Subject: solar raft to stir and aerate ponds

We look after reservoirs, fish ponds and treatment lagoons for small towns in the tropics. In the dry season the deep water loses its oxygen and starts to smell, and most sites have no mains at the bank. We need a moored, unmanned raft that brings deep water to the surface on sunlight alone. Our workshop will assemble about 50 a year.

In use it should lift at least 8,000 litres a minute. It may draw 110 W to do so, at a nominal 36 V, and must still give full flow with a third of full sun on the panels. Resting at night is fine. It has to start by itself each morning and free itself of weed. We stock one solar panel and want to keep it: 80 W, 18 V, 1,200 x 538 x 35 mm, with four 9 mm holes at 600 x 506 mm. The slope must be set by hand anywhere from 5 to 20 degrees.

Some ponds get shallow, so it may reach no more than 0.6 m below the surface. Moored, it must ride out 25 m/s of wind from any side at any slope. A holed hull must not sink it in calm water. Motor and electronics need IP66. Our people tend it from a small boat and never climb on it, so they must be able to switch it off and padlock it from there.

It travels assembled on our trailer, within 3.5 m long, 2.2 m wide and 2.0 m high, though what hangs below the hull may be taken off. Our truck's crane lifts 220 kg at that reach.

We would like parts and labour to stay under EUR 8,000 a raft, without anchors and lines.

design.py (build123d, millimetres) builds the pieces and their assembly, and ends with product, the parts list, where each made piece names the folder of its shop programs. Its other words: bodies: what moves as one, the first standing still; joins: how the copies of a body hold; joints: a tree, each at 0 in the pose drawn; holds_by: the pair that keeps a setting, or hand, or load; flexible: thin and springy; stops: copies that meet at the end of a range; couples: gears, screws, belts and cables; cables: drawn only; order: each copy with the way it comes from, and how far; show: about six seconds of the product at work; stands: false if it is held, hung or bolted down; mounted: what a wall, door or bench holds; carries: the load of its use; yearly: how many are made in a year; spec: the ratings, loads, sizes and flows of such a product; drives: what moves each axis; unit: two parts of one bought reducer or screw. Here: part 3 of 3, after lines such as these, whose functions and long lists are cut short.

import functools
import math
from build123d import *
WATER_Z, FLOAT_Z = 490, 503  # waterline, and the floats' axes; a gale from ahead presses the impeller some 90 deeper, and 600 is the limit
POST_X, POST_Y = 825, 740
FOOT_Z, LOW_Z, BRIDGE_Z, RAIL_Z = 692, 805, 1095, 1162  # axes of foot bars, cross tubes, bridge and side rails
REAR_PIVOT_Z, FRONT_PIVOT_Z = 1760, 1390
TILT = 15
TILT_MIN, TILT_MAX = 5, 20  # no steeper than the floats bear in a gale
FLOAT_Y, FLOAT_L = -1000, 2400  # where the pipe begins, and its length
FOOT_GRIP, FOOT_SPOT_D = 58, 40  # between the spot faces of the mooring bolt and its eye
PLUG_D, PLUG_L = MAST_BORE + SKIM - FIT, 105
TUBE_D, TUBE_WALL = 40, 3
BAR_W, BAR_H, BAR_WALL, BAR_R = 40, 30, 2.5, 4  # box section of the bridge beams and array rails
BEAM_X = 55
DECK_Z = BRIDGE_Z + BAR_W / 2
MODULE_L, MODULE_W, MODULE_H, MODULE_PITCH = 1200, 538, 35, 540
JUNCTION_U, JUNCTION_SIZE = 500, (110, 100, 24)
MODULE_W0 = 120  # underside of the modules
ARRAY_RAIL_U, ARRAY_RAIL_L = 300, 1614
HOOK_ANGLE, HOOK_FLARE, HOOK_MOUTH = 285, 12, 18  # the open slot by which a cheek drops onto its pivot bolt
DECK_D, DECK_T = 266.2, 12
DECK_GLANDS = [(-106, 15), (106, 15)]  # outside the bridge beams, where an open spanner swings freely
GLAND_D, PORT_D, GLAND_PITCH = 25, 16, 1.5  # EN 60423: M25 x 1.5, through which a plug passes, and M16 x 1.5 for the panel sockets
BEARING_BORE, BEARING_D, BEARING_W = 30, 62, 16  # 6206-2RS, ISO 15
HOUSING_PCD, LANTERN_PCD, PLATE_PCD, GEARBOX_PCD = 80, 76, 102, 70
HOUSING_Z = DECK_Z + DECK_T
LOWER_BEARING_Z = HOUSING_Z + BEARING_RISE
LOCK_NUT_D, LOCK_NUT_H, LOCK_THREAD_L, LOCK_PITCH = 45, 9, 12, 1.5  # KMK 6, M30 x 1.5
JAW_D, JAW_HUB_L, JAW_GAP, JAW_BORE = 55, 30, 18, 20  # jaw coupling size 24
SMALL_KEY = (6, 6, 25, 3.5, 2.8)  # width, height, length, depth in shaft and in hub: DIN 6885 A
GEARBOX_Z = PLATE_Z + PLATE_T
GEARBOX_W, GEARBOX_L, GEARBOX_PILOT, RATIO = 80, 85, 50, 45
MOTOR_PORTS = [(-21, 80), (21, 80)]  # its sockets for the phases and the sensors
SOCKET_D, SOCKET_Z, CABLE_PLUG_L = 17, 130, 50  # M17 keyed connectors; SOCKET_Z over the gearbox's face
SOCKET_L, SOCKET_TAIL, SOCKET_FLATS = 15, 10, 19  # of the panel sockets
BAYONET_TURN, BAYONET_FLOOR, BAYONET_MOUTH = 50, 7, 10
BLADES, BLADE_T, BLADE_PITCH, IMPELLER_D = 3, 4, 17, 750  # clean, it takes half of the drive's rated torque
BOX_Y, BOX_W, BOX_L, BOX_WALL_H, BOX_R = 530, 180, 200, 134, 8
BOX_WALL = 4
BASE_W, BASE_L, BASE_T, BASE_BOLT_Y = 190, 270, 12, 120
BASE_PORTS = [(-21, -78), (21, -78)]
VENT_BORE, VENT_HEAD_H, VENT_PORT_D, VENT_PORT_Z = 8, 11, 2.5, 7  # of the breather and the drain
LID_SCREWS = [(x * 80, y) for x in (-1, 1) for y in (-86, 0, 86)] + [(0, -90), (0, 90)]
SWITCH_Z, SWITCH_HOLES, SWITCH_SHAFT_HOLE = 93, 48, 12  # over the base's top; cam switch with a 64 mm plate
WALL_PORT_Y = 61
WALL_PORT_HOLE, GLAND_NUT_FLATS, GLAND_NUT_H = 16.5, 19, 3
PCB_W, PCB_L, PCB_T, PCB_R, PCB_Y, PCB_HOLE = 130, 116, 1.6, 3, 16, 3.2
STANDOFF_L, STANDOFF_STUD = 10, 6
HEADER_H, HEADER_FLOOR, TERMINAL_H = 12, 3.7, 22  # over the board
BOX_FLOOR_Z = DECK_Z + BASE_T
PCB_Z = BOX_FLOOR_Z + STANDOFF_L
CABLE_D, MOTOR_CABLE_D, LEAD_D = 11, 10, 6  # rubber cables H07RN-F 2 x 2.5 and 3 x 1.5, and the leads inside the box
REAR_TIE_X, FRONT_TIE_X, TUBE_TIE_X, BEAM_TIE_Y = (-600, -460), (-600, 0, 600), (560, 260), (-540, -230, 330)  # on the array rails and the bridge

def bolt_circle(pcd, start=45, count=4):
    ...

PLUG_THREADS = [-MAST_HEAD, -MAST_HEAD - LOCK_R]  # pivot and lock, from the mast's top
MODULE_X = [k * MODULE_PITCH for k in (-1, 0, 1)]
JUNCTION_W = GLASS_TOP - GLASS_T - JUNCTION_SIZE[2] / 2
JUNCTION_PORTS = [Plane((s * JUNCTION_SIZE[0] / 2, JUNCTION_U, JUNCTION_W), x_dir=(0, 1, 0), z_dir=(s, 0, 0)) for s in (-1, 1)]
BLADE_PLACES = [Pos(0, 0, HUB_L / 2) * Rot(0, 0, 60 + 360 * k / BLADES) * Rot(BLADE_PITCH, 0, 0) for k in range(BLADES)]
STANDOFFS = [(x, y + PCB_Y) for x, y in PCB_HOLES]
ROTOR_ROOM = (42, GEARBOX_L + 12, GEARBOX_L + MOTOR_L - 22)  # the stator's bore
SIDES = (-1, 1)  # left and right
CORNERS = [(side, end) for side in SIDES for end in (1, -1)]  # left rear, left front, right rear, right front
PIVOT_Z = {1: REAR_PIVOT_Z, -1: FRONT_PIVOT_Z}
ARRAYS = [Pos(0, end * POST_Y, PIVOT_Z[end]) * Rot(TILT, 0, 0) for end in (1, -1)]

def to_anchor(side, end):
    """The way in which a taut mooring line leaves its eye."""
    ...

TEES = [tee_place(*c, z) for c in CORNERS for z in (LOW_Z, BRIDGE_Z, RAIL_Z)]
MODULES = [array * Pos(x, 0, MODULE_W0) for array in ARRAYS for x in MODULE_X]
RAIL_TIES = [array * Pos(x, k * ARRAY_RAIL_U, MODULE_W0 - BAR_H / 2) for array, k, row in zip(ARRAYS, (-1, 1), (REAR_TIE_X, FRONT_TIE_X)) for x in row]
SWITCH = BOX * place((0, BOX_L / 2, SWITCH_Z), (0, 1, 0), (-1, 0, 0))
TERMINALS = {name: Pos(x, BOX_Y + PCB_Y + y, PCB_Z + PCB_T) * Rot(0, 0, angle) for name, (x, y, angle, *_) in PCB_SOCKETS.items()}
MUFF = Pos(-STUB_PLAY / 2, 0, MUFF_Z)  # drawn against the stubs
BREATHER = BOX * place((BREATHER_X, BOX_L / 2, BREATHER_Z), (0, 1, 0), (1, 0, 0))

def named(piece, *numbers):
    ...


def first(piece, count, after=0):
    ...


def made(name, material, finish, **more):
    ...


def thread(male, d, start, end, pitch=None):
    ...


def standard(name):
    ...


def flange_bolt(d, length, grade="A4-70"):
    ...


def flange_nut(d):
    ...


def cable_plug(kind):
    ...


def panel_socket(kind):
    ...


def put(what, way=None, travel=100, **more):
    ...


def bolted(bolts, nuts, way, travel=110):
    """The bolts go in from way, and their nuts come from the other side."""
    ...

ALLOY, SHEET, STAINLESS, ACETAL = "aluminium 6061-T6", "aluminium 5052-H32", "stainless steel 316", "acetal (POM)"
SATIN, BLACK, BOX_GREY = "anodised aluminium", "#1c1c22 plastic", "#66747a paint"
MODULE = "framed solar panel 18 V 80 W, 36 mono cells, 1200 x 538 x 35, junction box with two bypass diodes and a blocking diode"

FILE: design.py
GEARED = "brushless planetary gear motor 24 V 150 W, 2700 rpm, 0.53 N m, class F, thermal switch 120 C in the winding, Hall sensors, gearbox 45:1 for 40 N m, IP66"
ISOLATOR = "rotary cam switch 32 A, 60 V DC, 2 positions 0-1, 4-pole, plate 64 x 64, padlock handle, IP66"
COUPLING = "jaw coupling size 24, 60 N m, bores 20 with keyway"
BEARING = "ball bearing 6206-2RS, 30 x 62 x 16, stainless"
LEADS = {"Supply": "2-pole, 5.08 mm, 12 A 250 V", "Phase": "3-pole, 5.08 mm, 12 A 250 V", "Hall": "7-pole, 3.81 mm, 8 A 160 V"}
CONNECTORS = {"Array": "2 pins, 20 A", "Phase": "4 pins, 14 A", "Hall": "8 pins, 3 A"}
ABOVE, BELOW, AFT, AHEAD, RIGHT, LEFT = (0, 0, 1), (0, 0, -1), (0, 1, 0), (0, -1, 0), (1, 0, 0), (-1, 0, 0)
SKYWARD, UPSLOPE = Plane(ARRAYS[0]).z_dir, Plane(ARRAYS[0]).y_dir
UNHOOK = Vector(0, -1, 0).rotate(Axis.X, HOOK_ANGLE + TILT)


def module(n):
    return [f"Module {part}-{n}" for part in ("frame", "seal", "glass", "cells", "junction box")]


REAR_TIES = first("Cable tie", len(REAR_TIE_X))
FRONT_TIES = first("Cable tie", len(FRONT_TIE_X), len(REAR_TIE_X))
BEAM_TIES = first("Cable tie", len(BEAM_TIE_Y), len(RAIL_TIES))
TUBE_TIES = first("Tube tie", len(TUBE_TIE_X))


def array_copies(k):
    return [*first("Array cheek", 2, 2 * k), *first("Array rail", 2, 2 * k), *first("Rail sleeve", 12, 12 * k), *first("Module bolt", 12, 12 * k), *first("Module nut", 12, 12 * k),
            *first("Array socket", 5, 5 * k), *first("Array plug", 5, 5 * k), f"Blanking plug-{k + 1}",
            *(REAR_TIES, FRONT_TIES)[k], *[copy for n in (1, 2, 3) for copy in module(3 * k + n)]]


def open_tees(way, *tees):
    """The first halves, hung on their bolts, which stand out to take the tubes."""
    return [put(named("Tee half", *tees), way, 40), put(named("Post bolt", *tees) + named("Tube bolt", *tees), way, 110)]


def shut_tees(way, side, *tees):
    seconds = [n + len(TEES) for n in tees]
    return [put(named("Tee half", *seconds), way, 60), put(named("Tee nut", *tees, *seconds), path=[[30 * v for v in way], [-side * 150, 0, 0]])]


def post_steps(k):
    """Post k with its foot, foot bar and saddles, bush, mast and pivot, and the first halves of its three tees."""
    side, end = CORNERS[k - 1]
    outboard, inboard = (side, 0, 0), (-side, 0, 0)
    return [
        put(f"Post-{k}"),
        put(f"Post foot-{k}", BELOW, 70),
        *bolted(f"Foot bolt-{k}", f"Foot nut-{k}", outboard),
        put(f"Foot bar-{k}", BELOW, 60),
        *bolted(f"Mooring bolt-{k}", f"Mooring eye-{k}", inboard),
        put(first("Saddle", 2, 2 * k - 2), BELOW, 70),
        *bolted(first("Saddle bolt", 2, 2 * k - 2), first("Saddle nut", 2, 2 * k - 2), inboard),
        put(f"Mast bush-{k}", ABOVE, 200),
        put(f"{'Rear' if end > 0 else 'Front'} mast-{(k + 1) // 2}", ABOVE, 200),
        *open_tees(AFT, 3 * k - 2, 3 * k - 1),
        *open_tees(outboard, 3 * k),
        put(f"Mast plug-{k}", ABOVE, 120),
        put(f"Tilt saddle-{k}", inboard, 20),
        put(f"Head screw-{k}", inboard, 80),
        put(f"Pivot washer-{k}", inboard, 20),
        put(f"Tilt bolt-{k}", inboard, 50),  # left some turns out until the array hangs on it
    ]


def side_steps(n):
    """Two posts with their side rail, stay and board."""
    side, rear, front = SIDES[n - 1], 2 * n - 1, 2 * n
    outboard, inboard = (side, 0, 0), (-side, 0, 0)
    return [
        {"group": f"post {rear}", "steps": post_steps(rear)},
        {"group": f"post {front}", "steps": post_steps(front)},
        put(f"@post {rear}"),
        put(f"Side rail-{n}", inboard, 80),
        put(f"@post {front}", outboard, 80),
        *shut_tees(inboard, side, 3 * rear, 3 * front),
        put(f"Stay-{n}", outboard, 40),
        put(named("Head nut", rear, front), outboard, 25),
        *bolted(f"Stay bolt-{n}", f"Stay nut-{n}", outboard, 70),
        put(first("Board sleeve", 3, 3 * n - 3), ABOVE, 50),
        put(f"Side board-{n}", outboard, 60),
        *bolted(first("Board bolt", 3, 3 * n - 3), first("Board nut", 3, 3 * n - 3), ABOVE, 70),
    ]


def float_steps(n):
    return [
        {"group": f"bow {n}", "steps": [put(f"Float bow-{n}"), put(f"Vent plug-{n}", AHEAD, 20)]},
        {"group": f"stern {n}", "steps": [put(f"Float stern-{n}"), put(f"Vent plug-{n + 2}", AHEAD, 20)]},
        put(f"Float tube-{n}"),
        put(f"@bow {n}", AHEAD, 60),
        put(f"Float core-{n}", AFT, FLOAT_L),
        put(f"@stern {n}", AFT, 60),
    ]


def array_steps(k):
    """A welded frame and its three modules; the nuts are slid into the modules' frames."""
    return [
        put(first("Array cheek", 1, 2 * k)),
        put(f"Array rail-{2 * k + 1}", UPSLOPE, 30),
        put(f"Array rail-{2 * k + 2}", -UPSLOPE, 30),
        put(f"Array cheek-{2 * k + 2}", -SKYWARD, 50),
        put(first("Rail sleeve", 12, 12 * k), SKYWARD, 40),
        *[put(module(3 * k + n), SKYWARD, 50) for n in (1, 2, 3)],
        *[put(named("Module nut", *range(12 * k + n, 12 * k + 13, 2)), path=[list(UPSLOPE * 60 + Vector(way * 40, 0, 0)), list(SKYWARD * -60)]) for n, way in ((1, 1), (2, -1))],
        put(first("Module bolt", 12, 12 * k), -SKYWARD, 60),
        *[put(first(part, 5, 5 * k)[n::2], path=[[side * 20, 0, 0], list(SKYWARD * -60)]) for part in ("Array socket", "Array plug") for n, side in enumerate(SIDES)],
        put(f"Blanking plug-{k + 1}", path=[[20, 0, 0], list(SKYWARD * -60)]),
        put((REAR_TIES, FRONT_TIES)[k], in_place="tied"),
    ]


DRIVE_STEPS = [
    {"group": "gearmotor", "steps": [
        put(["Gearbox case-1", "Gearbox output-1", "Motor stator-1", "Motor rotor-1"]),
        put("Motor plate-1", BELOW, 70),
        put(first("Gearbox screw", 4), BELOW, 40),
        put("Coupling key-2", RIGHT, 20),
        put("Coupling hub-2", BELOW, 50),
        put("Coupling set screw-2", RIGHT, 20)]},
    {"group": "deck", "steps": [
        put("Deck plate-1"),
        put("Lip seal-1", ABOVE, 20)]},
    put("Spindle-1"),
    put(["Bearing inner ring-1", "Bearing outer ring-1"], ABOVE, 220),
    put("Bearing spacer-1", ABOVE, 210),
    put("Wave washer-1", ABOVE, 210),
    put("Bearing housing-1", ABOVE, 230),
    put("Circlip-1", BELOW, 250),
    put(["Bearing inner ring-2", "Bearing outer ring-2"], ABOVE, 70),
    put("Lock nut-1", ABOVE, 50),
    put("@deck", BELOW, 250),
    put(first("Housing screw", 4), BELOW, 40),
    put("Splash disc-1", BELOW, 220),
    put("Splash set screw-1", RIGHT, 20),
    put("Muff pin-1", RIGHT, 20),
    put("Coupling key-1", RIGHT, 20),
    put("Coupling hub-1", ABOVE, 40),
    put("Coupling set screw-1", RIGHT, 20),
    put("Coupling spider-1", ABOVE, 30),
    put("Lantern-1", ABOVE, 80),
    put(first("Lantern screw", 4), ABOVE, 110),
    put("@gearmotor", ABOVE, 70),
    put(first("Motor plate screw", 4), ABOVE, 40),
]
BOX_STEPS = [
    put("Box base-1"),
    put("Box wall-1", ABOVE, 20),
    put("Box rim-1", ABOVE, 20),
    put(["Phase socket-1", "Hall socket-1", "Box drain-1"], BELOW, 20),
    put("Array socket-11", LEFT, 20),
    put("Array socket-12", RIGHT, 20),
    *[put(f"Gland nut-{n}", path=[[-side * 25, 0, 0], [0, 0, 80]]) for n, side in enumerate(SIDES, 1)],
    put("Box breather-1", AFT, 20),
    put("Gland nut-3", path=[[0, -35, 0], [10, 0, 0], [0, 0, 80]]),
    put(first("Standoff", len(STANDOFFS)), ABOVE, 170),
    {"group": "controller", "steps": [put("Controller board-1"), put([f"{lead} header-1" for lead in LEADS], ABOVE, 10)]},
    put("@controller", ABOVE, 160),
    put(first("Controller screw", len(STANDOFFS)), ABOVE, 160),
    put([f"{lead} terminal-1" for lead in LEADS], ABOVE, 160),
    put("Isolator body-1", path=[[0, -50, 0], [0, 0, 110]]),
    put(["Isolator plate-1", "Isolator seal-1", "Isolator knob-1"], AFT, 30),
    put(first("Isolator screw", 4), AFT, 30),
    {"group": "lid", "steps": [put("Box lid-1"), put("Box gasket-1", BELOW, 30), put(first("Lid spacer", len(LID_SCREWS)), BELOW, 30)]},
    put("@lid", ABOVE, 30),
    put(first("Lid screw", len(LID_SCREWS)), ABOVE, 20),
]


def on_array(k, x, u, w, way):
    """A cable's point on array k, measured from the middle of the modules' underside."""
    frame = Plane(ARRAYS[k] * Pos(0, 0, MODULE_W0))
    return [("rear array", "front array")[k], list(frame.from_local_coords((x, u, w))), list(frame.from_local_coords(way) - frame.origin)]


def on_raft(x, y, z, way):
    return ["raft", [x, y, z], list(way)]


def cable(d, *points, finish="black rubber"):
    return {"d": d, "finish": finish, "through": list(points)}


TIED = CABLE_D / 2 + 0.2  # from a bar's face to the cable's axis
UNDER_RAIL, BESIDE_BEAM, BEHIND_TUBE = -BAR_H - TIED, BEAM_X + BAR_H / 2 + TIED, TUBE_D / 2 + TIED - POST_Y
DROP_X = 715  # each array's cable leaves its left module so far out; the front one comes down as far to the right
PLUG_END = SOCKET_L + CABLE_PLUG_L
JUNCTION_SIDE = JUNCTION_SIZE[0] / 2 + PLUG_END
PORT_Y, PORT_Z = BOX_Y + WALL_PORT_Y, BOX_FLOOR_Z + SWITCH_Z
TERMINAL_Z = PCB_Z + PCB_T + TERMINAL_H
LOOP_Z = DECK_Z - PLUG_END - 60


def array_exit(k):
    """From the left module's plug down to the rails."""
    return [on_array(k, MODULE_X[0] - JUNCTION_SIDE, JUNCTION_U, JUNCTION_W, LEFT), on_array(k, -DROP_X, JUNCTION_U - 55, 0, (0, -1, -0.4))]

def array_entry(side):
    """To the plug on the box's wall."""
    return [on_raft(side * (BOX_W / 2 + PLUG_END + 10), PORT_Y, PORT_Z, (-side, 0, 0)), on_raft(side * (BOX_W / 2 + PLUG_END), PORT_Y, PORT_Z, (-side, 0, 0))]


def motor_cables(k, header):
    """From the board to a socket in the box's floor; and from its plug, in a drip loop, up to the motor's."""
    (x, box_y), gland, motor = BASE_PORTS[k], DECK_GLANDS[k], MOTOR_PORTS[k]
    return [
        cable(LEAD_D,
              on_raft(x, TERMINALS[header].position.Y, TERMINAL_Z, ABOVE),
              on_raft(x, TERMINALS[header].position.Y, TERMINAL_Z + 10, ABOVE),
              on_raft(x, BOX_Y + box_y, TERMINAL_Z + 10, BELOW),
              on_raft(x, BOX_Y + box_y, DECK_Z + SOCKET_TAIL, BELOW)),
        cable(MOTOR_CABLE_D,
              on_raft(x, BOX_Y + box_y, DECK_Z - PLUG_END, BELOW),
              on_raft(x, BOX_Y + box_y - 60, LOOP_Z, AHEAD),
              on_raft(gland[0], gland[1] + 60, LOOP_Z, AHEAD),
              on_raft(*gland, DECK_Z - PLUG_END, ABOVE),
              on_raft(*gland, HOUSING_Z + 60, ABOVE),
              on_raft(*motor, GEARBOX_Z + SOCKET_Z - CABLE_PLUG_L - 20, ABOVE),
              on_raft(*motor, GEARBOX_Z + SOCKET_Z - CABLE_PLUG_L, ABOVE))]


def mooring_line(side, end):
    """In a calm it hangs slack from its eye; a bow line then floats away ahead. It ends at the water, without its anchor"""
    along = 80 if end > 0 else 260  # where it meets the water
    return cable(12,
                 on_raft(side * (POST_X + FOOT_GRIP / 2 + 36), end * POST_Y, FOOT_Z, (side, 0.3 * end, -0.6)),
                 on_raft(side * (POST_X + 250), end * (POST_Y + along), WATER_Z, to_anchor(side, end)), finish="grey rope" if end > 0 else "black rope")


product = {
    "name": "Solar aerator raft",
    "yearly": 50,
    "pieces": {
        **made("Float tube", "HDPE", BLACK),
        **made("Float bow", "HDPE", BLACK),
        **made("Float stern", "HDPE", BLACK),
        **made("Saddle", "HDPE", BLACK),
        **made("Foot bar", ALLOY, SATIN),
        **made("Post foot", ALLOY, SATIN),
        **made("Post", ALLOY, SATIN),
        **made("Mast bush", ACETAL, "light grey plastic"),
        **made("Rear mast", ALLOY, SATIN),
        **made("Front mast", ALLOY, SATIN),
        **made("Mast plug", ALLOY, SATIN, threads=[thread(False, 10, (PLUG_D / 2, 0, z), (-PLUG_D / 2, 0, z)) for z in PLUG_THREADS]),
        **made("Tee half", "aluminium A356", "aluminium"),
        **made("Cross tube", ALLOY, SATIN),
        **made("Bridge tube", ALLOY, SATIN),
        **made("Bridge beam", ALLOY, SATIN),
        **made("Beam sleeve", ALLOY, SATIN),
        **made("Side rail", ALLOY, SATIN),
        **made("Board sleeve", ALLOY, SATIN),
        **made("Side board", SHEET, SATIN),
        **made("Stay", STAINLESS, "stainless steel"),
        **made("Tilt saddle", ALLOY, SATIN),
        **made("Array cheek", ALLOY, SATIN),
        **made("Array rail", ALLOY, SATIN),
        **made("Rail sleeve", ALLOY, SATIN),
        **made("Deck plate", ALLOY, SATIN),
        **made("Bearing housing", ALLOY, SATIN),
        **made("Spindle", STAINLESS, "stainless steel"),
        **made("Bearing spacer", STAINLESS, "stainless steel"),
        **made("Lantern", ALLOY, SATIN),
        **made("Motor plate", ALLOY, SATIN),
        **made("Cover shell", SHEET, "#8a918a paint"),
        **made("Cover cap", SHEET, "#8a918a paint"),
        **made("Splash disc", ACETAL, BLACK),
        **made("Muff", STAINLESS, "stainless steel"),
        **made("Shaft", STAINLESS, "stainless steel"),
        **made("Impeller hub", STAINLESS, "stainless steel"),
        **made("Blade", STAINLESS, "stainless steel"),
        **made("Blade rib", STAINLESS, "stainless steel"),
        **made("End washer", STAINLESS, "stainless steel"),
        **made("Box base", ALLOY, BOX_GREY),
        **made("Box wall", ALLOY, BOX_GREY),
        **made("Box rim", ALLOY, BOX_GREY),
        **made("Box gasket", "foam", "black rubber"),  # closed-cell EPDM sponge
        **made("Lid spacer", STAINLESS, "stainless steel"),
        **made("Box lid", SHEET, BOX_GREY),
        **made("Controller board", "FR4", "green"),  # with a conformal coat on both sides
        "Float core": {"bought": "flotation log for 315 pipe, rigid expanded polystyrene EPS 20, 20 kg/m3, dia. 288 x 2290", "material": "expanded polystyrene", "finish": "white foam", "grams": 2980},
        "Vent plug": {"bought": "spin-weld vent plug for rotational mouldings, natural HDPE, for a hole of 16", "material": "HDPE", "finish": "light grey plastic", "grams": 4},
        "Module frame": {"bought": MODULE, "material": "aluminium", "finish": "#f2f4f6 paint", "grams": 1500},
        "Module seal": {"bought": MODULE, "material": "silicone", "finish": "white rubber", "grams": 75},
        "Module glass": {"bought": MODULE, "material": "glass", "finish": "white", "grams": 5900},
        "Module cells": {"bought": MODULE, "material": "silicon", "finish": "#4a5282 plastic", "grams": 350},
        "Module junction box": {"bought": MODULE, "material": "abs", "finish": "black plastic", "grams": 200,
                                "threads": [thread(False, PORT_D, port.origin, port.origin - port.z_dir * (SOCKET_TAIL + 3), GLAND_PITCH) for port in JUNCTION_PORTS]},
        "Gearbox case": {"bought": GEARED, "material": "steel", "finish": "dark grey paint", "grams": 1800, "threads": [thread(False, 6, (x, y, 0), (x, y, 15)) for x, y in bolt_circle(GEARBOX_PCD)]},
        "Gearbox output": {"bought": GEARED, "material": "steel", "finish": "steel", "grams": 900},
        "Motor stator": {"bought": GEARED, "material": "aluminium", "finish": "dark grey paint", "grams": 1900, "threads": [thread(True, SOCKET_D, (x, y, SOCKET_Z + 10), (x, y, SOCKET_Z), 1) for x, y in MOTOR_PORTS]},
        "Motor rotor": {"bought": GEARED, "material": "steel", "finish": "steel", "grams": 650},
        **{f"{lead} plug": cable_plug(kind) for lead, kind in CONNECTORS.items()},
        **{f"{lead} socket": panel_socket(kind) for lead, kind in CONNECTORS.items()},
        "Coupling hub": {"bought": COUPLING, "material": "aluminium", "finish": "aluminium", "grams": 190, "threads": [thread(False, 5, (JAW_D / 2, 0, JAW_HUB_L / 2), (JAW_BORE / 2 + SMALL_KEY[4], 0, JAW_HUB_L / 2))]},
        "Coupling spider": {"bought": "spider for jaw coupling size 24, 98 Shore A", "material": "TPU", "finish": "red plastic", "grams": 20},
        "Coupling key": standard("parallel key DIN6885 A 6 x 6 x 25, stainless A4"),
        "Hub key": standard("parallel key DIN6885 A 8 x 7 x 50, stainless A4"),
        "Bearing inner ring": {"bought": BEARING, "material": "stainless steel 420", "finish": "steel", "grams": 65},
        "Bearing outer ring": {"bought": BEARING, "material": "stainless steel 420", "finish": "steel", "grams": 135},
        "Wave washer": {"bought": "wave spring washer for bearing 6206, 61.6 x 52.3 x 0.7, 120 N", "material": "spring steel", "finish": "bright steel", "grams": 4.6},
        "Circlip": {"bought": "bore circlip DIN 472 62 x 2, groove 65 x 2.15", "material": "spring steel", "finish": "blackened spring steel", "grams": 12, "flexible": True},
        "Lock nut": {**standard("self-locking bearing nut KMK 6, M30 x 1.5, stainless"), "threads": [thread(False, BEARING_BORE, (0, 0, 0), (0, 0, LOCK_NUT_H), LOCK_PITCH)]},
        "Lip seal": {"bought": "rotary shaft seal 30 x 47 x 7, type AS, nbr", "material": "rubber", "finish": "black rubber", "grams": 16},
        "Isolator plate": {"bought": ISOLATOR, "material": "pa6", "finish": "yellow plastic", "grams": 25},
        "Isolator seal": {"bought": ISOLATOR, "material": "rubber EPDM", "finish": "black rubber", "grams": 7},
        "Isolator body": {"bought": ISOLATOR, "material": "pa6", "finish": "black plastic", "grams": 170, "threads": [thread(False, 4, (x * SWITCH_HOLES / 2, y * SWITCH_HOLES / 2, -BOX_WALL), (x * SWITCH_HOLES / 2, y * SWITCH_HOLES / 2, -BOX_WALL - 14)) for x, y in CORNERS]},
        "Isolator knob": {"bought": ISOLATOR, "material": "pa6", "finish": "red plastic", "grams": 16},
        **{f"{lead} header": {"bought": f"board connector, vertical header with tinned pins, {kind}", "material": "pa66", "finish": "green plastic", "grams": 2} for lead, kind in LEADS.items()},
        **{f"{lead} terminal": {"bought": f"keyed plug with screw terminals, {kind}", "material": "pa66", "finish": "green plastic", "grams": 5} for lead, kind in LEADS.items()},
        "Gland": {"bought": "split cable gland M25 x 1.5 with slit insert for a cable of 10, IP65", "material": "pa66", "finish": "black plastic", "grams": 16, "threads": [thread(True, GLAND_D, (0, 0, 0), (0, 0, -DECK_T), GLAND_PITCH)]},
        "Blanking plug": {"bought": "blanking plug M16 x 1.5 with seal, for cable entries, IP68", "material": "pa66", "finish": "black plastic", "grams": 3, "threads": [thread(True, PORT_D, (0, 0, 0), (0, 0, -SOCKET_TAIL), GLAND_PITCH)]},
        # The box breathes through a membrane, so that no vacuum draws water past its seals; what condenses runs out at the drain, which ends flush with the floor
        "Box breather": {"bought": "screw-in pressure vent M16 x 1.5 with ePTFE membrane and seal, 120 l/h at 70 mbar, IP68", "material": "pa66", "finish": "black plastic", "grams": 5,
                         "threads": [thread(True, PORT_D, (0, 0, 0), (0, 0, -SOCKET_TAIL), GLAND_PITCH)]},
        "Box drain": {"bought": "condensate drain plug M16 x 1.5 x 12 with sintered disc and seal, for enclosures, IP66", "material": "pa66", "finish": "black plastic", "grams": 5,
                      "threads": [thread(True, PORT_D, (0, 0, 0), (0, 0, -BASE_T), GLAND_PITCH)]},
        "Gland nut": {"bought": "locknut M16 x 1.5 for cable glands, 19 across flats, nickel-plated brass", "material": "brass", "finish": "nickel", "grams": 3, "threads": [thread(False, PORT_D, (0, 0, 0), (0, 0, GLAND_NUT_H), GLAND_PITCH)]},
        **{name: {"bought": "cable tie 4.8 x 200, black UV-proof nylon, 220 N", "material": "pa66", "finish": "black plastic", "grams": 1.5, "flexible": True} for name in ("Cable tie", "Tube tie")},
        "Standoff": {"bought": "male-female hexagon standoff M3 x 10 + 6, 5.5 across flats, brass", "material": "brass", "finish": "brass", "grams": 2.2, "threads": [thread(True, 3, (0, 0, 0), (0, 0, -STANDOFF_STUD)), thread(False, 3, (0, 0, STANDOFF_L), (0, 0, STANDOFF_L - STANDOFF_STUD))]},
        # Plain eye nuts moor the raft, but mustn't lift it: an upright sling pulls across their rings. With its shaft off it stands on its keels
        "Mooring eye": {**standard("eye nut DIN582 M12, stainless A4"), "threads": [thread(False, 12, (0, 0, 0), (0, 0, 12))]},
        "Mooring bolt": flange_bolt(12, 70),  # 55 N m, 23 kN: it shuts the fork and keeps the eye seated, all on metal
        "Module bolt": flange_bolt(8, 45),
        "Board bolt": flange_bolt(6, 55),
        "Bridge bolt": flange_bolt(8, 65),
        "Foot bolt": flange_bolt(10, 90),
        # The tees take 15 N m, 9 kN a bolt: friction holds a tube against 90 N m and 4.5 kN, and the bolt through it stands behind that
        "Post bolt": flange_bolt(8, 100),
        "Tube bolt": flange_bolt(8, 80),
        # The locks take 30 N m, 16 kN: friction holds an array against 520 N m, and a gale asks 280.
        # The pivots take 10 N m, 5 kN on their washers: with the locks slack they drag with 30 N m, and the array's weight asks 13
        "Tilt bolt": flange_bolt(10, 40, "A4-80, self-locking by a nylon patch (DIN 267-28)"),
        "Pivot washer": {**standard("conical spring washer DIN 6796 M10, 23 x 10.5 x 2.5, free height 3.2, stainless"), "grams": 6.5},
        # These two are cross pins, drawn only snug
        "Saddle bolt": flange_bolt(10, 100),
        "Stay bolt": flange_bolt(10, 60),
        **{f"{name} nut": flange_nut(d) for name, d in dict(Module=8, Saddle=10, Foot=10, Tee=8, Head=10, Stay=10, Board=6, Bridge=8).items()},
        "Head screw": standard("ISO10642 M10x70"),
        "Muff pin": standard("ISO2338 6x20"),
        # Mooring eyes and the screws of drive and shaft go in with medium thread locker
        "Coupling set screw": standard("ISO4026 M5x12"),
        "Splash set screw": standard("ISO4026 M5x12"),
        "Housing screw": standard("ISO4762 M8x30"),
        "Lantern screw": standard("ISO4762 M6x20"),
        "Motor plate screw": standard("ISO4762 M6x20"),
        "Gearbox screw": standard("ISO4762 M6x25"),
        "Muff screw": standard("ISO4762 M8x25"),  # 20 N m, 12 kN: it takes up the play, and friction carries the working torque; the stubs go in with anti-seize paste
        "End screw": standard("ISO4762 M10x25"),
        "Isolator screw": standard("ISO4762 M4x20"),
        "Cover screw": standard("ISO7380 M5x12"),
        "Lid screw": standard("ISO7380 M5x12"),
        "Controller screw": standard("ISO7380 M3x6"),
    },
    "bodies": {
        "raft": first("Float tube", 2),
        "impeller": [
            "Spindle-1", *first("Bearing inner ring", 2), "Bearing spacer-1", "Lock nut-1", *first("Coupling key", 2), *first("Coupling hub", 2), *first("Coupling set screw", 2),
            "Coupling spider-1", "Gearbox output-1", "Splash disc-1", "Splash set screw-1", "Muff-1", "Muff pin-1", *first("Muff screw", 2),
            "Shaft-1", "Hub key-1", "Impeller hub-1", *first("Blade", BLADES), *first("Blade rib", BLADES), "End washer-1", "End screw-1"],
        "rotor": ["Motor rotor-1"],
        "rear array": array_copies(0),
        "front array": array_copies(1),
        "knob": ["Isolator knob-1"],
    },
    "joins": [
        *[[f"Saddle-{n + 1}", f"Float tube-{n // 4 + 1}", "weld"] for n in range(8)],  # extrusion welds, made with the saddles bolted to the frame, which is their jig
        *[[f"Float {end}-{n}", f"Float tube-{n}", "weld"] for end in ("bow", "stern") for n in (1, 2)],
        *[[plug, end, "weld"] for plug, end in zip(first("Vent plug", 4), first("Float bow", 2) + first("Float stern", 2))],  # spun in
        *[[f"Float core-{n}", f"Float tube-{n}", "rests"] for n in (1, 2)],
        *[[beam, cross, "weld"] for beam in first("Bridge beam", 2) for cross in first("Bridge tube", 2)],  # TIG, like every weld in metal
        *[[cheek, rail, "weld"] for k in (0, 2) for cheek in first("Array cheek", 2, k) for rail in first("Array rail", 2, k)],
        *[[part, "Impeller hub-1", "weld"] for part in first("Blade", BLADES) + first("Blade rib", BLADES)],
        *[[rib, blade, "weld"] for rib, blade in zip(first("Blade rib", BLADES), first("Blade", BLADES))],
        ["Cover cap-1", "Cover shell-1", "weld"],
        ["Box wall-1", "Box base-1", "weld"],
        ["Box rim-1", "Box wall-1", "weld"],
        ["Box gasket-1", "Box lid-1", "glue"],  # by its adhesive back
        *[[spacer, "Box lid-1", "glue"] for spacer in first("Lid spacer", len(LID_SCREWS))],  # with epoxy, so that they come off with it
        ["Muff pin-1", "Spindle-1", "press"],
        *[[ring, "Spindle-1", "press"] for ring in first("Bearing inner ring", 2)],
        ["Lip seal-1", "Deck plate-1", "press"],
        ["Circlip-1", "Bearing housing-1", "snap"],
        *[[f"{lead} header-1", "Controller board-1", "solder"] for lead in LEADS],
        *[[f"{lead} terminal-1", f"{lead} header-1", "press"] for lead in LEADS],  # plugged in: spring contacts grip the pins
        *[[f"Module {part}-{n + 1}", f"Module glass-{n + 1}", "glue"] for n in range(len(MODULES)) for part in ("cells", "junction box")],  # as sold: laminated, and bedded in silicone
        *[[tie, bar, "tie"] for ties, bar in ((REAR_TIES, "Array rail-2"), (FRONT_TIES, "Array rail-3"), (BEAM_TIES, "Bridge beam-2"), (TUBE_TIES, "Bridge tube-2")) for tie in ties],
    ],
    "joints": [
        {"name": "impeller", "type": "hinge", "on": "raft", "moves": "impeller", "at": [0, 0, LOWER_BEARING_Z], "axis": [0, 0, -1]},
        {"name": "motor rotor", "type": "hinge", "on": "raft", "moves": "rotor", "at": [0, 0, GEARBOX_Z + ROTOR_ROOM[1]], "axis": [0, 0, -1]},
        *[{"name": f"{name} tilt", "type": "hinge", "on": "raft", "moves": f"{name} array", "at": [0, end * POST_Y, PIVOT_Z[end]], "axis": [1, 0, 0],
           "range": [TILT_MIN - TILT, TILT_MAX - TILT], "holds_by": [f"Tilt saddle-{k}", f"Array cheek-{2 * k - 1}"]} for name, end, k in (("rear", 1, 1), ("front", -1, 2))],
        {"name": "isolator", "type": "hinge", "on": "raft", "moves": "knob", "at": list(SWITCH.position), "axis": [0, -1, 0], "range": [0, 60], "holds_by": ["Isolator body-1", "Isolator knob-1"]},
    ],
    "stops": [{"joint": f"{name} tilt", "at": angle - TILT, "between": [f"Array cheek-{2 * k - 1}", f"Tilt bolt-{k + 4}"]} for name, k in (("rear", 1), ("front", 2)) for angle in (TILT_MIN, TILT_MAX)],
    "couples": [{"follows": "motor rotor", "drive": "impeller", "ratio": RATIO, "between": ["Motor rotor-1", "Gearbox output-1"], "unit": True}],
    # 0.53 N m rated and 0.62 at the 9 A limit, through 45:1 at 90%; 2700 rpm gives 60 rpm. The clean impeller takes 11 N m, and the gearbox bears 40 for good
    "drives": [{"joint": "impeller", "by": ["Motor stator-1", "Motor rotor-1"], "rated": 21, "peak": 25, "speed": 360, "brake": False}],
    "stands": False,
    # Afloat: a line from each eye leads to its own anchor, as STERN_SCOPE and BOW_SCOPE place them at the lowest water
    #   Wind from astern lifts the arrays, so the stern lines are short and steep: they hold the sterns down with as much force as the wind drags, each on a screw anchor of 2.5 kN.
    #   Wind from ahead presses the raft down, so the bow lines are long and flat, or run to the bank, with 1 m of slack at the highest water: they add next to nothing to the floats' load.
    #   At 25 m/s from any side (900 N on each array, 300 mm to windward of its middle) and at any tilt it trims by 6 degrees at most and heels by 3, and no line takes over 1200 N.
    #   At 15 to 20 degrees, 1300 N m of righting are in hand with the wind astern, and 800 with it ahead, when the floats are four fifths under; they bear no more than 27 m/s.
    #   It is tended from a boat: the floats carry no person.
    #   At 20 degrees the front array shades the rear one only with the sun under 4 degrees.
    "mounted": first("Float tube", 2),  # nothing is bolted down: it lies moored, and the water carries its floats
    "carries": [{"on": ["Impeller hub-1"], "newtons": 120}],  # the thrust of the water that it lifts
    # Rails
    #   Arrays: three modules in parallel each, 18 V 13.3 A, linked from junction box to junction box and to the control box by 2 x 2.5 mm2 with Array plugs.
    #   There is no battery: the machine starts at dawn and stops at dusk, and its arrays give full speed from a quarter of full sun.
    #   Bus: both arrays in series at the isolator, 36 V (44 V open, 50 in frost), 14 A at most; the board draws 6 A at most, and its fuse of 7.5 A clears a short.
    #   Gates: 12 V 0.5 A from the board's step-down converter, by way of the motor's thermal switch. Logic and Hall sensors: 5 V 0.1 A from its regulator.
    # Loads and inputs
    #   Motor, 24 V by pulse width, 4 A with a clean impeller, 7.7 A rated, 9 A peak: three half bridges, J2, Phase socket, cable 3 x 1.5 mm2 with a Phase plug at each end.
    #   Hall sensors: J3.1 to 5, Hall socket, cable 7 x 0.5 mm2 with a Hall plug at each end. Bus voltage and motor current are measured on the board.
    #   Thermal switch, normally closed: J3.6 and 7, in the same cable. A winding at 120 C, or a broken core, takes the supply from all three gate drivers, whatever the firmware does.
    #   Overload: after 10 s over the rated current, or a stall, the impeller is reversed to shed weed; after three tries it rests for half an hour.
    #   Stop: the isolator breaks both arrays ahead of J1 (lead 2 x 2.5 mm2), which cuts the drive. There is no brake.
    #   Commutation, soft start, the current limit and the overload trip lie in the firmware, which is left out
    "cables": [
        *[cable(CABLE_D,
                on_array(k, x + JUNCTION_SIDE, JUNCTION_U, JUNCTION_W, RIGHT),
                on_array(k, x + MODULE_PITCH / 2 - 60, JUNCTION_U, -10, RIGHT),
                on_array(k, x + MODULE_PITCH / 2 + 60, JUNCTION_U, -10, RIGHT),
                on_array(k, x + MODULE_PITCH - JUNCTION_SIDE, JUNCTION_U, JUNCTION_W, RIGHT)) for k in (0, 1) for x in MODULE_X[:2]],
        cable(CABLE_D,
              *array_exit(0),
              on_array(0, -DROP_X, ARRAY_RAIL_U + 30, UNDER_RAIL - 4, AHEAD),
              on_array(0, -DROP_X, 70 - ARRAY_RAIL_U, UNDER_RAIL, AHEAD),
              on_array(0, 70 - DROP_X, -ARRAY_RAIL_U, UNDER_RAIL, RIGHT),
              on_array(0, REAR_TIE_X[-1] + 20, -ARRAY_RAIL_U, UNDER_RAIL, RIGHT),
              on_array(0, -340, -ARRAY_RAIL_U, UNDER_RAIL - 100, (0, -0.2, -1)),
              on_raft(-350, 470, 1370, (0, 0.1, -1)),
              on_raft(-260, 570, PORT_Z + 5, (1, 0.4, -0.3)),
              *array_entry(-1)),
        cable(CABLE_D,
              *array_exit(1),
              on_array(1, 70 - DROP_X, ARRAY_RAIL_U, UNDER_RAIL, RIGHT),
              on_array(1, FRONT_TIE_X[0] + 40, ARRAY_RAIL_U, UNDER_RAIL, RIGHT),
              on_array(1, -MODULE_PITCH / 2, ARRAY_RAIL_U, UNDER_RAIL - 14, RIGHT),
              on_array(1, FRONT_TIE_X[1], ARRAY_RAIL_U, UNDER_RAIL, RIGHT),
              on_array(1, MODULE_PITCH / 2, ARRAY_RAIL_U, UNDER_RAIL - 14, RIGHT),
              on_array(1, FRONT_TIE_X[-1] - 40, ARRAY_RAIL_U, UNDER_RAIL, RIGHT),
              on_array(1, DROP_X - 70, ARRAY_RAIL_U, UNDER_RAIL, RIGHT),
              on_array(1, DROP_X, ARRAY_RAIL_U - 70, UNDER_RAIL, AHEAD),
              on_array(1, DROP_X, 100, UNDER_RAIL, AHEAD),
              on_raft(DROP_X, BEHIND_TUBE - 30, FRONT_PIVOT_Z - 120, BELOW),
              on_raft(DROP_X, BEHIND_TUBE, BRIDGE_Z + 70, BELOW),
              on_raft(DROP_X - 70, BEHIND_TUBE, BRIDGE_Z, LEFT),
              on_raft(BESIDE_BEAM + 70, BEHIND_TUBE, BRIDGE_Z, LEFT),
              on_raft(BESIDE_BEAM, BEHIND_TUBE + 70, BRIDGE_Z, AFT),
              on_raft(BESIDE_BEAM, BEAM_TIE_Y[-1] + 20, BRIDGE_Z, AFT),
              on_raft(225, PORT_Y - 60, PORT_Z - 40, (0.2, 1, 0.8)),
              *array_entry(1)),
        *[cable(LEAD_D,  # to the isolator's upper terminals
                on_raft(s * (BOX_W / 2 - SOCKET_TAIL), PORT_Y, PORT_Z, (-s, 0, 0)),
                on_raft(s * 29, PORT_Y + 6, PORT_Z + 10, (-s, 0, 0))) for s in SIDES],
        cable(LEAD_D,
              on_raft(29, PORT_Y - 6, PORT_Z - 14.5, RIGHT),
              on_raft(*TERMINALS["supply"].position + (0, 0, TERMINAL_H + 15), BELOW),
              on_raft(*TERMINALS["supply"].position + (0, 0, TERMINAL_H), BELOW)),
        *motor_cables(0, "phases"),
        *motor_cables(1, "halls"),
        *[mooring_line(*c) for c in CORNERS],
    ],
    "order": [
        {"group": "left side", "steps": side_steps(1)},
        {"group": "right side", "steps": side_steps(2)},
        {"group": "bridge", "steps": [put("Bridge tube-1"), put(first("Bridge beam", 2), AHEAD, 30), put("Bridge tube-2", AHEAD, 30)]},
        {"group": "drive", "steps": DRIVE_STEPS},
        {"group": "impeller", "steps": [
            put("Impeller hub-1"),
            *[put(f"{part}-{n + 1}", Plane(where).x_dir, 30) for part in ("Blade", "Blade rib") for n, where in enumerate(BLADE_PLACES)]]},
        {"group": "shaft", "steps": [
            put("Shaft-1"),
            put("Hub key-1", RIGHT, 20),
            put("@impeller", BELOW, 100),
            put("End washer-1", BELOW, 20),
            put("End screw-1", BELOW, 40),
            put("Muff-1", ABOVE, 90),
            put("Muff screw-1", RIGHT, 60)]},
        {"group": "cover", "steps": [put("Cover shell-1"), put("Cover cap-1", ABOVE, 30)]},
        {"group": "box", "steps": BOX_STEPS},
        {"group": "rear array", "steps": array_steps(0)},
        {"group": "front array", "steps": array_steps(1)},
        *[{"group": f"float {n}", "steps": float_steps(n)} for n in (1, 2)],
        put("@left side"),
        put(first("Cross tube", 2), path=[[0, -80, 0], [100, 0, 0]]),
        put("@bridge", path=[[0, -80, 0], [100, 0, 0]]),
        put("@right side", path=[[0, 80, 0], [150, 0, 0]]),
        *[step for k, (side, _) in enumerate(CORNERS) for step in shut_tees(AHEAD, side, 3 * k + 1, 3 * k + 2)],
        put("@float 1", BELOW, 100),
        put("@float 2", BELOW, 100),
        put(first("Beam sleeve", 8), ABOVE, 50),
        put("@drive", ABOVE, 250),
        put("@box", ABOVE, 50),
        *bolted(first("Bridge bolt", 8), first("Bridge nut", 8), ABOVE, 80),
        put("@rear array", UNHOOK, 130),
        put("@front array", UNHOOK, 130),
        put(named("Tilt bolt", 5, 6), RIGHT, 50),
        put(named("Tilt bolt", 7, 8), LEFT, 50),
        *[put(f"{lead} plug-1", path=[[0, 0, -20], [*Vector(gland) - Vector(motor)], [0, 0, DECK_Z - GEARBOX_Z - SOCKET_Z]])  # up through the gland's hole
          for lead, gland, motor in zip(("Phase", "Hall"), DECK_GLANDS, MOTOR_PORTS)],
        put(first("Gland", 2), BELOW, 20),
        put(["Phase plug-2", "Hall plug-2"], BELOW, 20),
        put("@cover", path=[[0, 0, 40], [0, -25, 0], [0, 0, 460]]),  # past the rear array's edge
        *[put(f"Cover screw-{n + 1}", (x, y, 0), 20) for n, (x, y) in enumerate(bolt_circle(2))],
        put("Array plug-11", LEFT, 20),
        put("Array plug-12", RIGHT, 20),
        put(BEAM_TIES + TUBE_TIES, in_place="tied"),
        put("@shaft", BELOW, 90, turn={"at": list(MUFF.position), "axis": [0, 0, 1], "angle": -BAYONET_TURN}),  # last, with the raft on trestles, never slung
        put("Muff screw-2", RIGHT, 60),
    ],
    "show": [
        {"move": {"rear tilt": TILT_MIN - TILT, "front tilt": TILT_MIN - TILT}, "seconds": 0.8},
        {"move": {"rear tilt": TILT_MAX - TILT, "front tilt": TILT_MAX - TILT}, "seconds": 1},
        {"move": {"rear tilt": 0, "front tilt": 0}, "seconds": 0.4},
        {"move": {"isolator": 60}, "seconds": 0.4},
        {"move": {"impeller": 1440}, "seconds": 4, "steady": True},
    ],
    "spec": {
        "grams": 180000,
        "size": [3130, 1965, 2065],
        "volts": 36,
        "watts": 110,
        "ip": 66,  # of control box, motor and modules; the frame is open, and the drive's cover only sheds rain
        "flows": [{"of": "air", "in": list((BREATHER * Pos(8, 0, VENT_PORT_Z)).position), "out": list((BREATHER * Pos(0, 0, 1 - SOCKET_TAIL)).position), "bore": 2}],  # the box's breathing
        "loads": [
            {"joint": "impeller", "newton_metres": 25},
            *[{"on": f"Mooring eye-{k}", "newtons": 2400, "way": list(to_anchor(-1, end))} for k, end in ((1, 1), (2, -1))],  # the worst line in a quartering gale, doubled for snatch
            *[{"on": f"Module frame-{n}", "newtons": 300, "way": list(way)} for n in range(1, len(MODULES) + 1) for way in (-SKYWARD, SKYWARD)],  # wind at 25 m/s, from ahead and from astern
        ],
    },
}
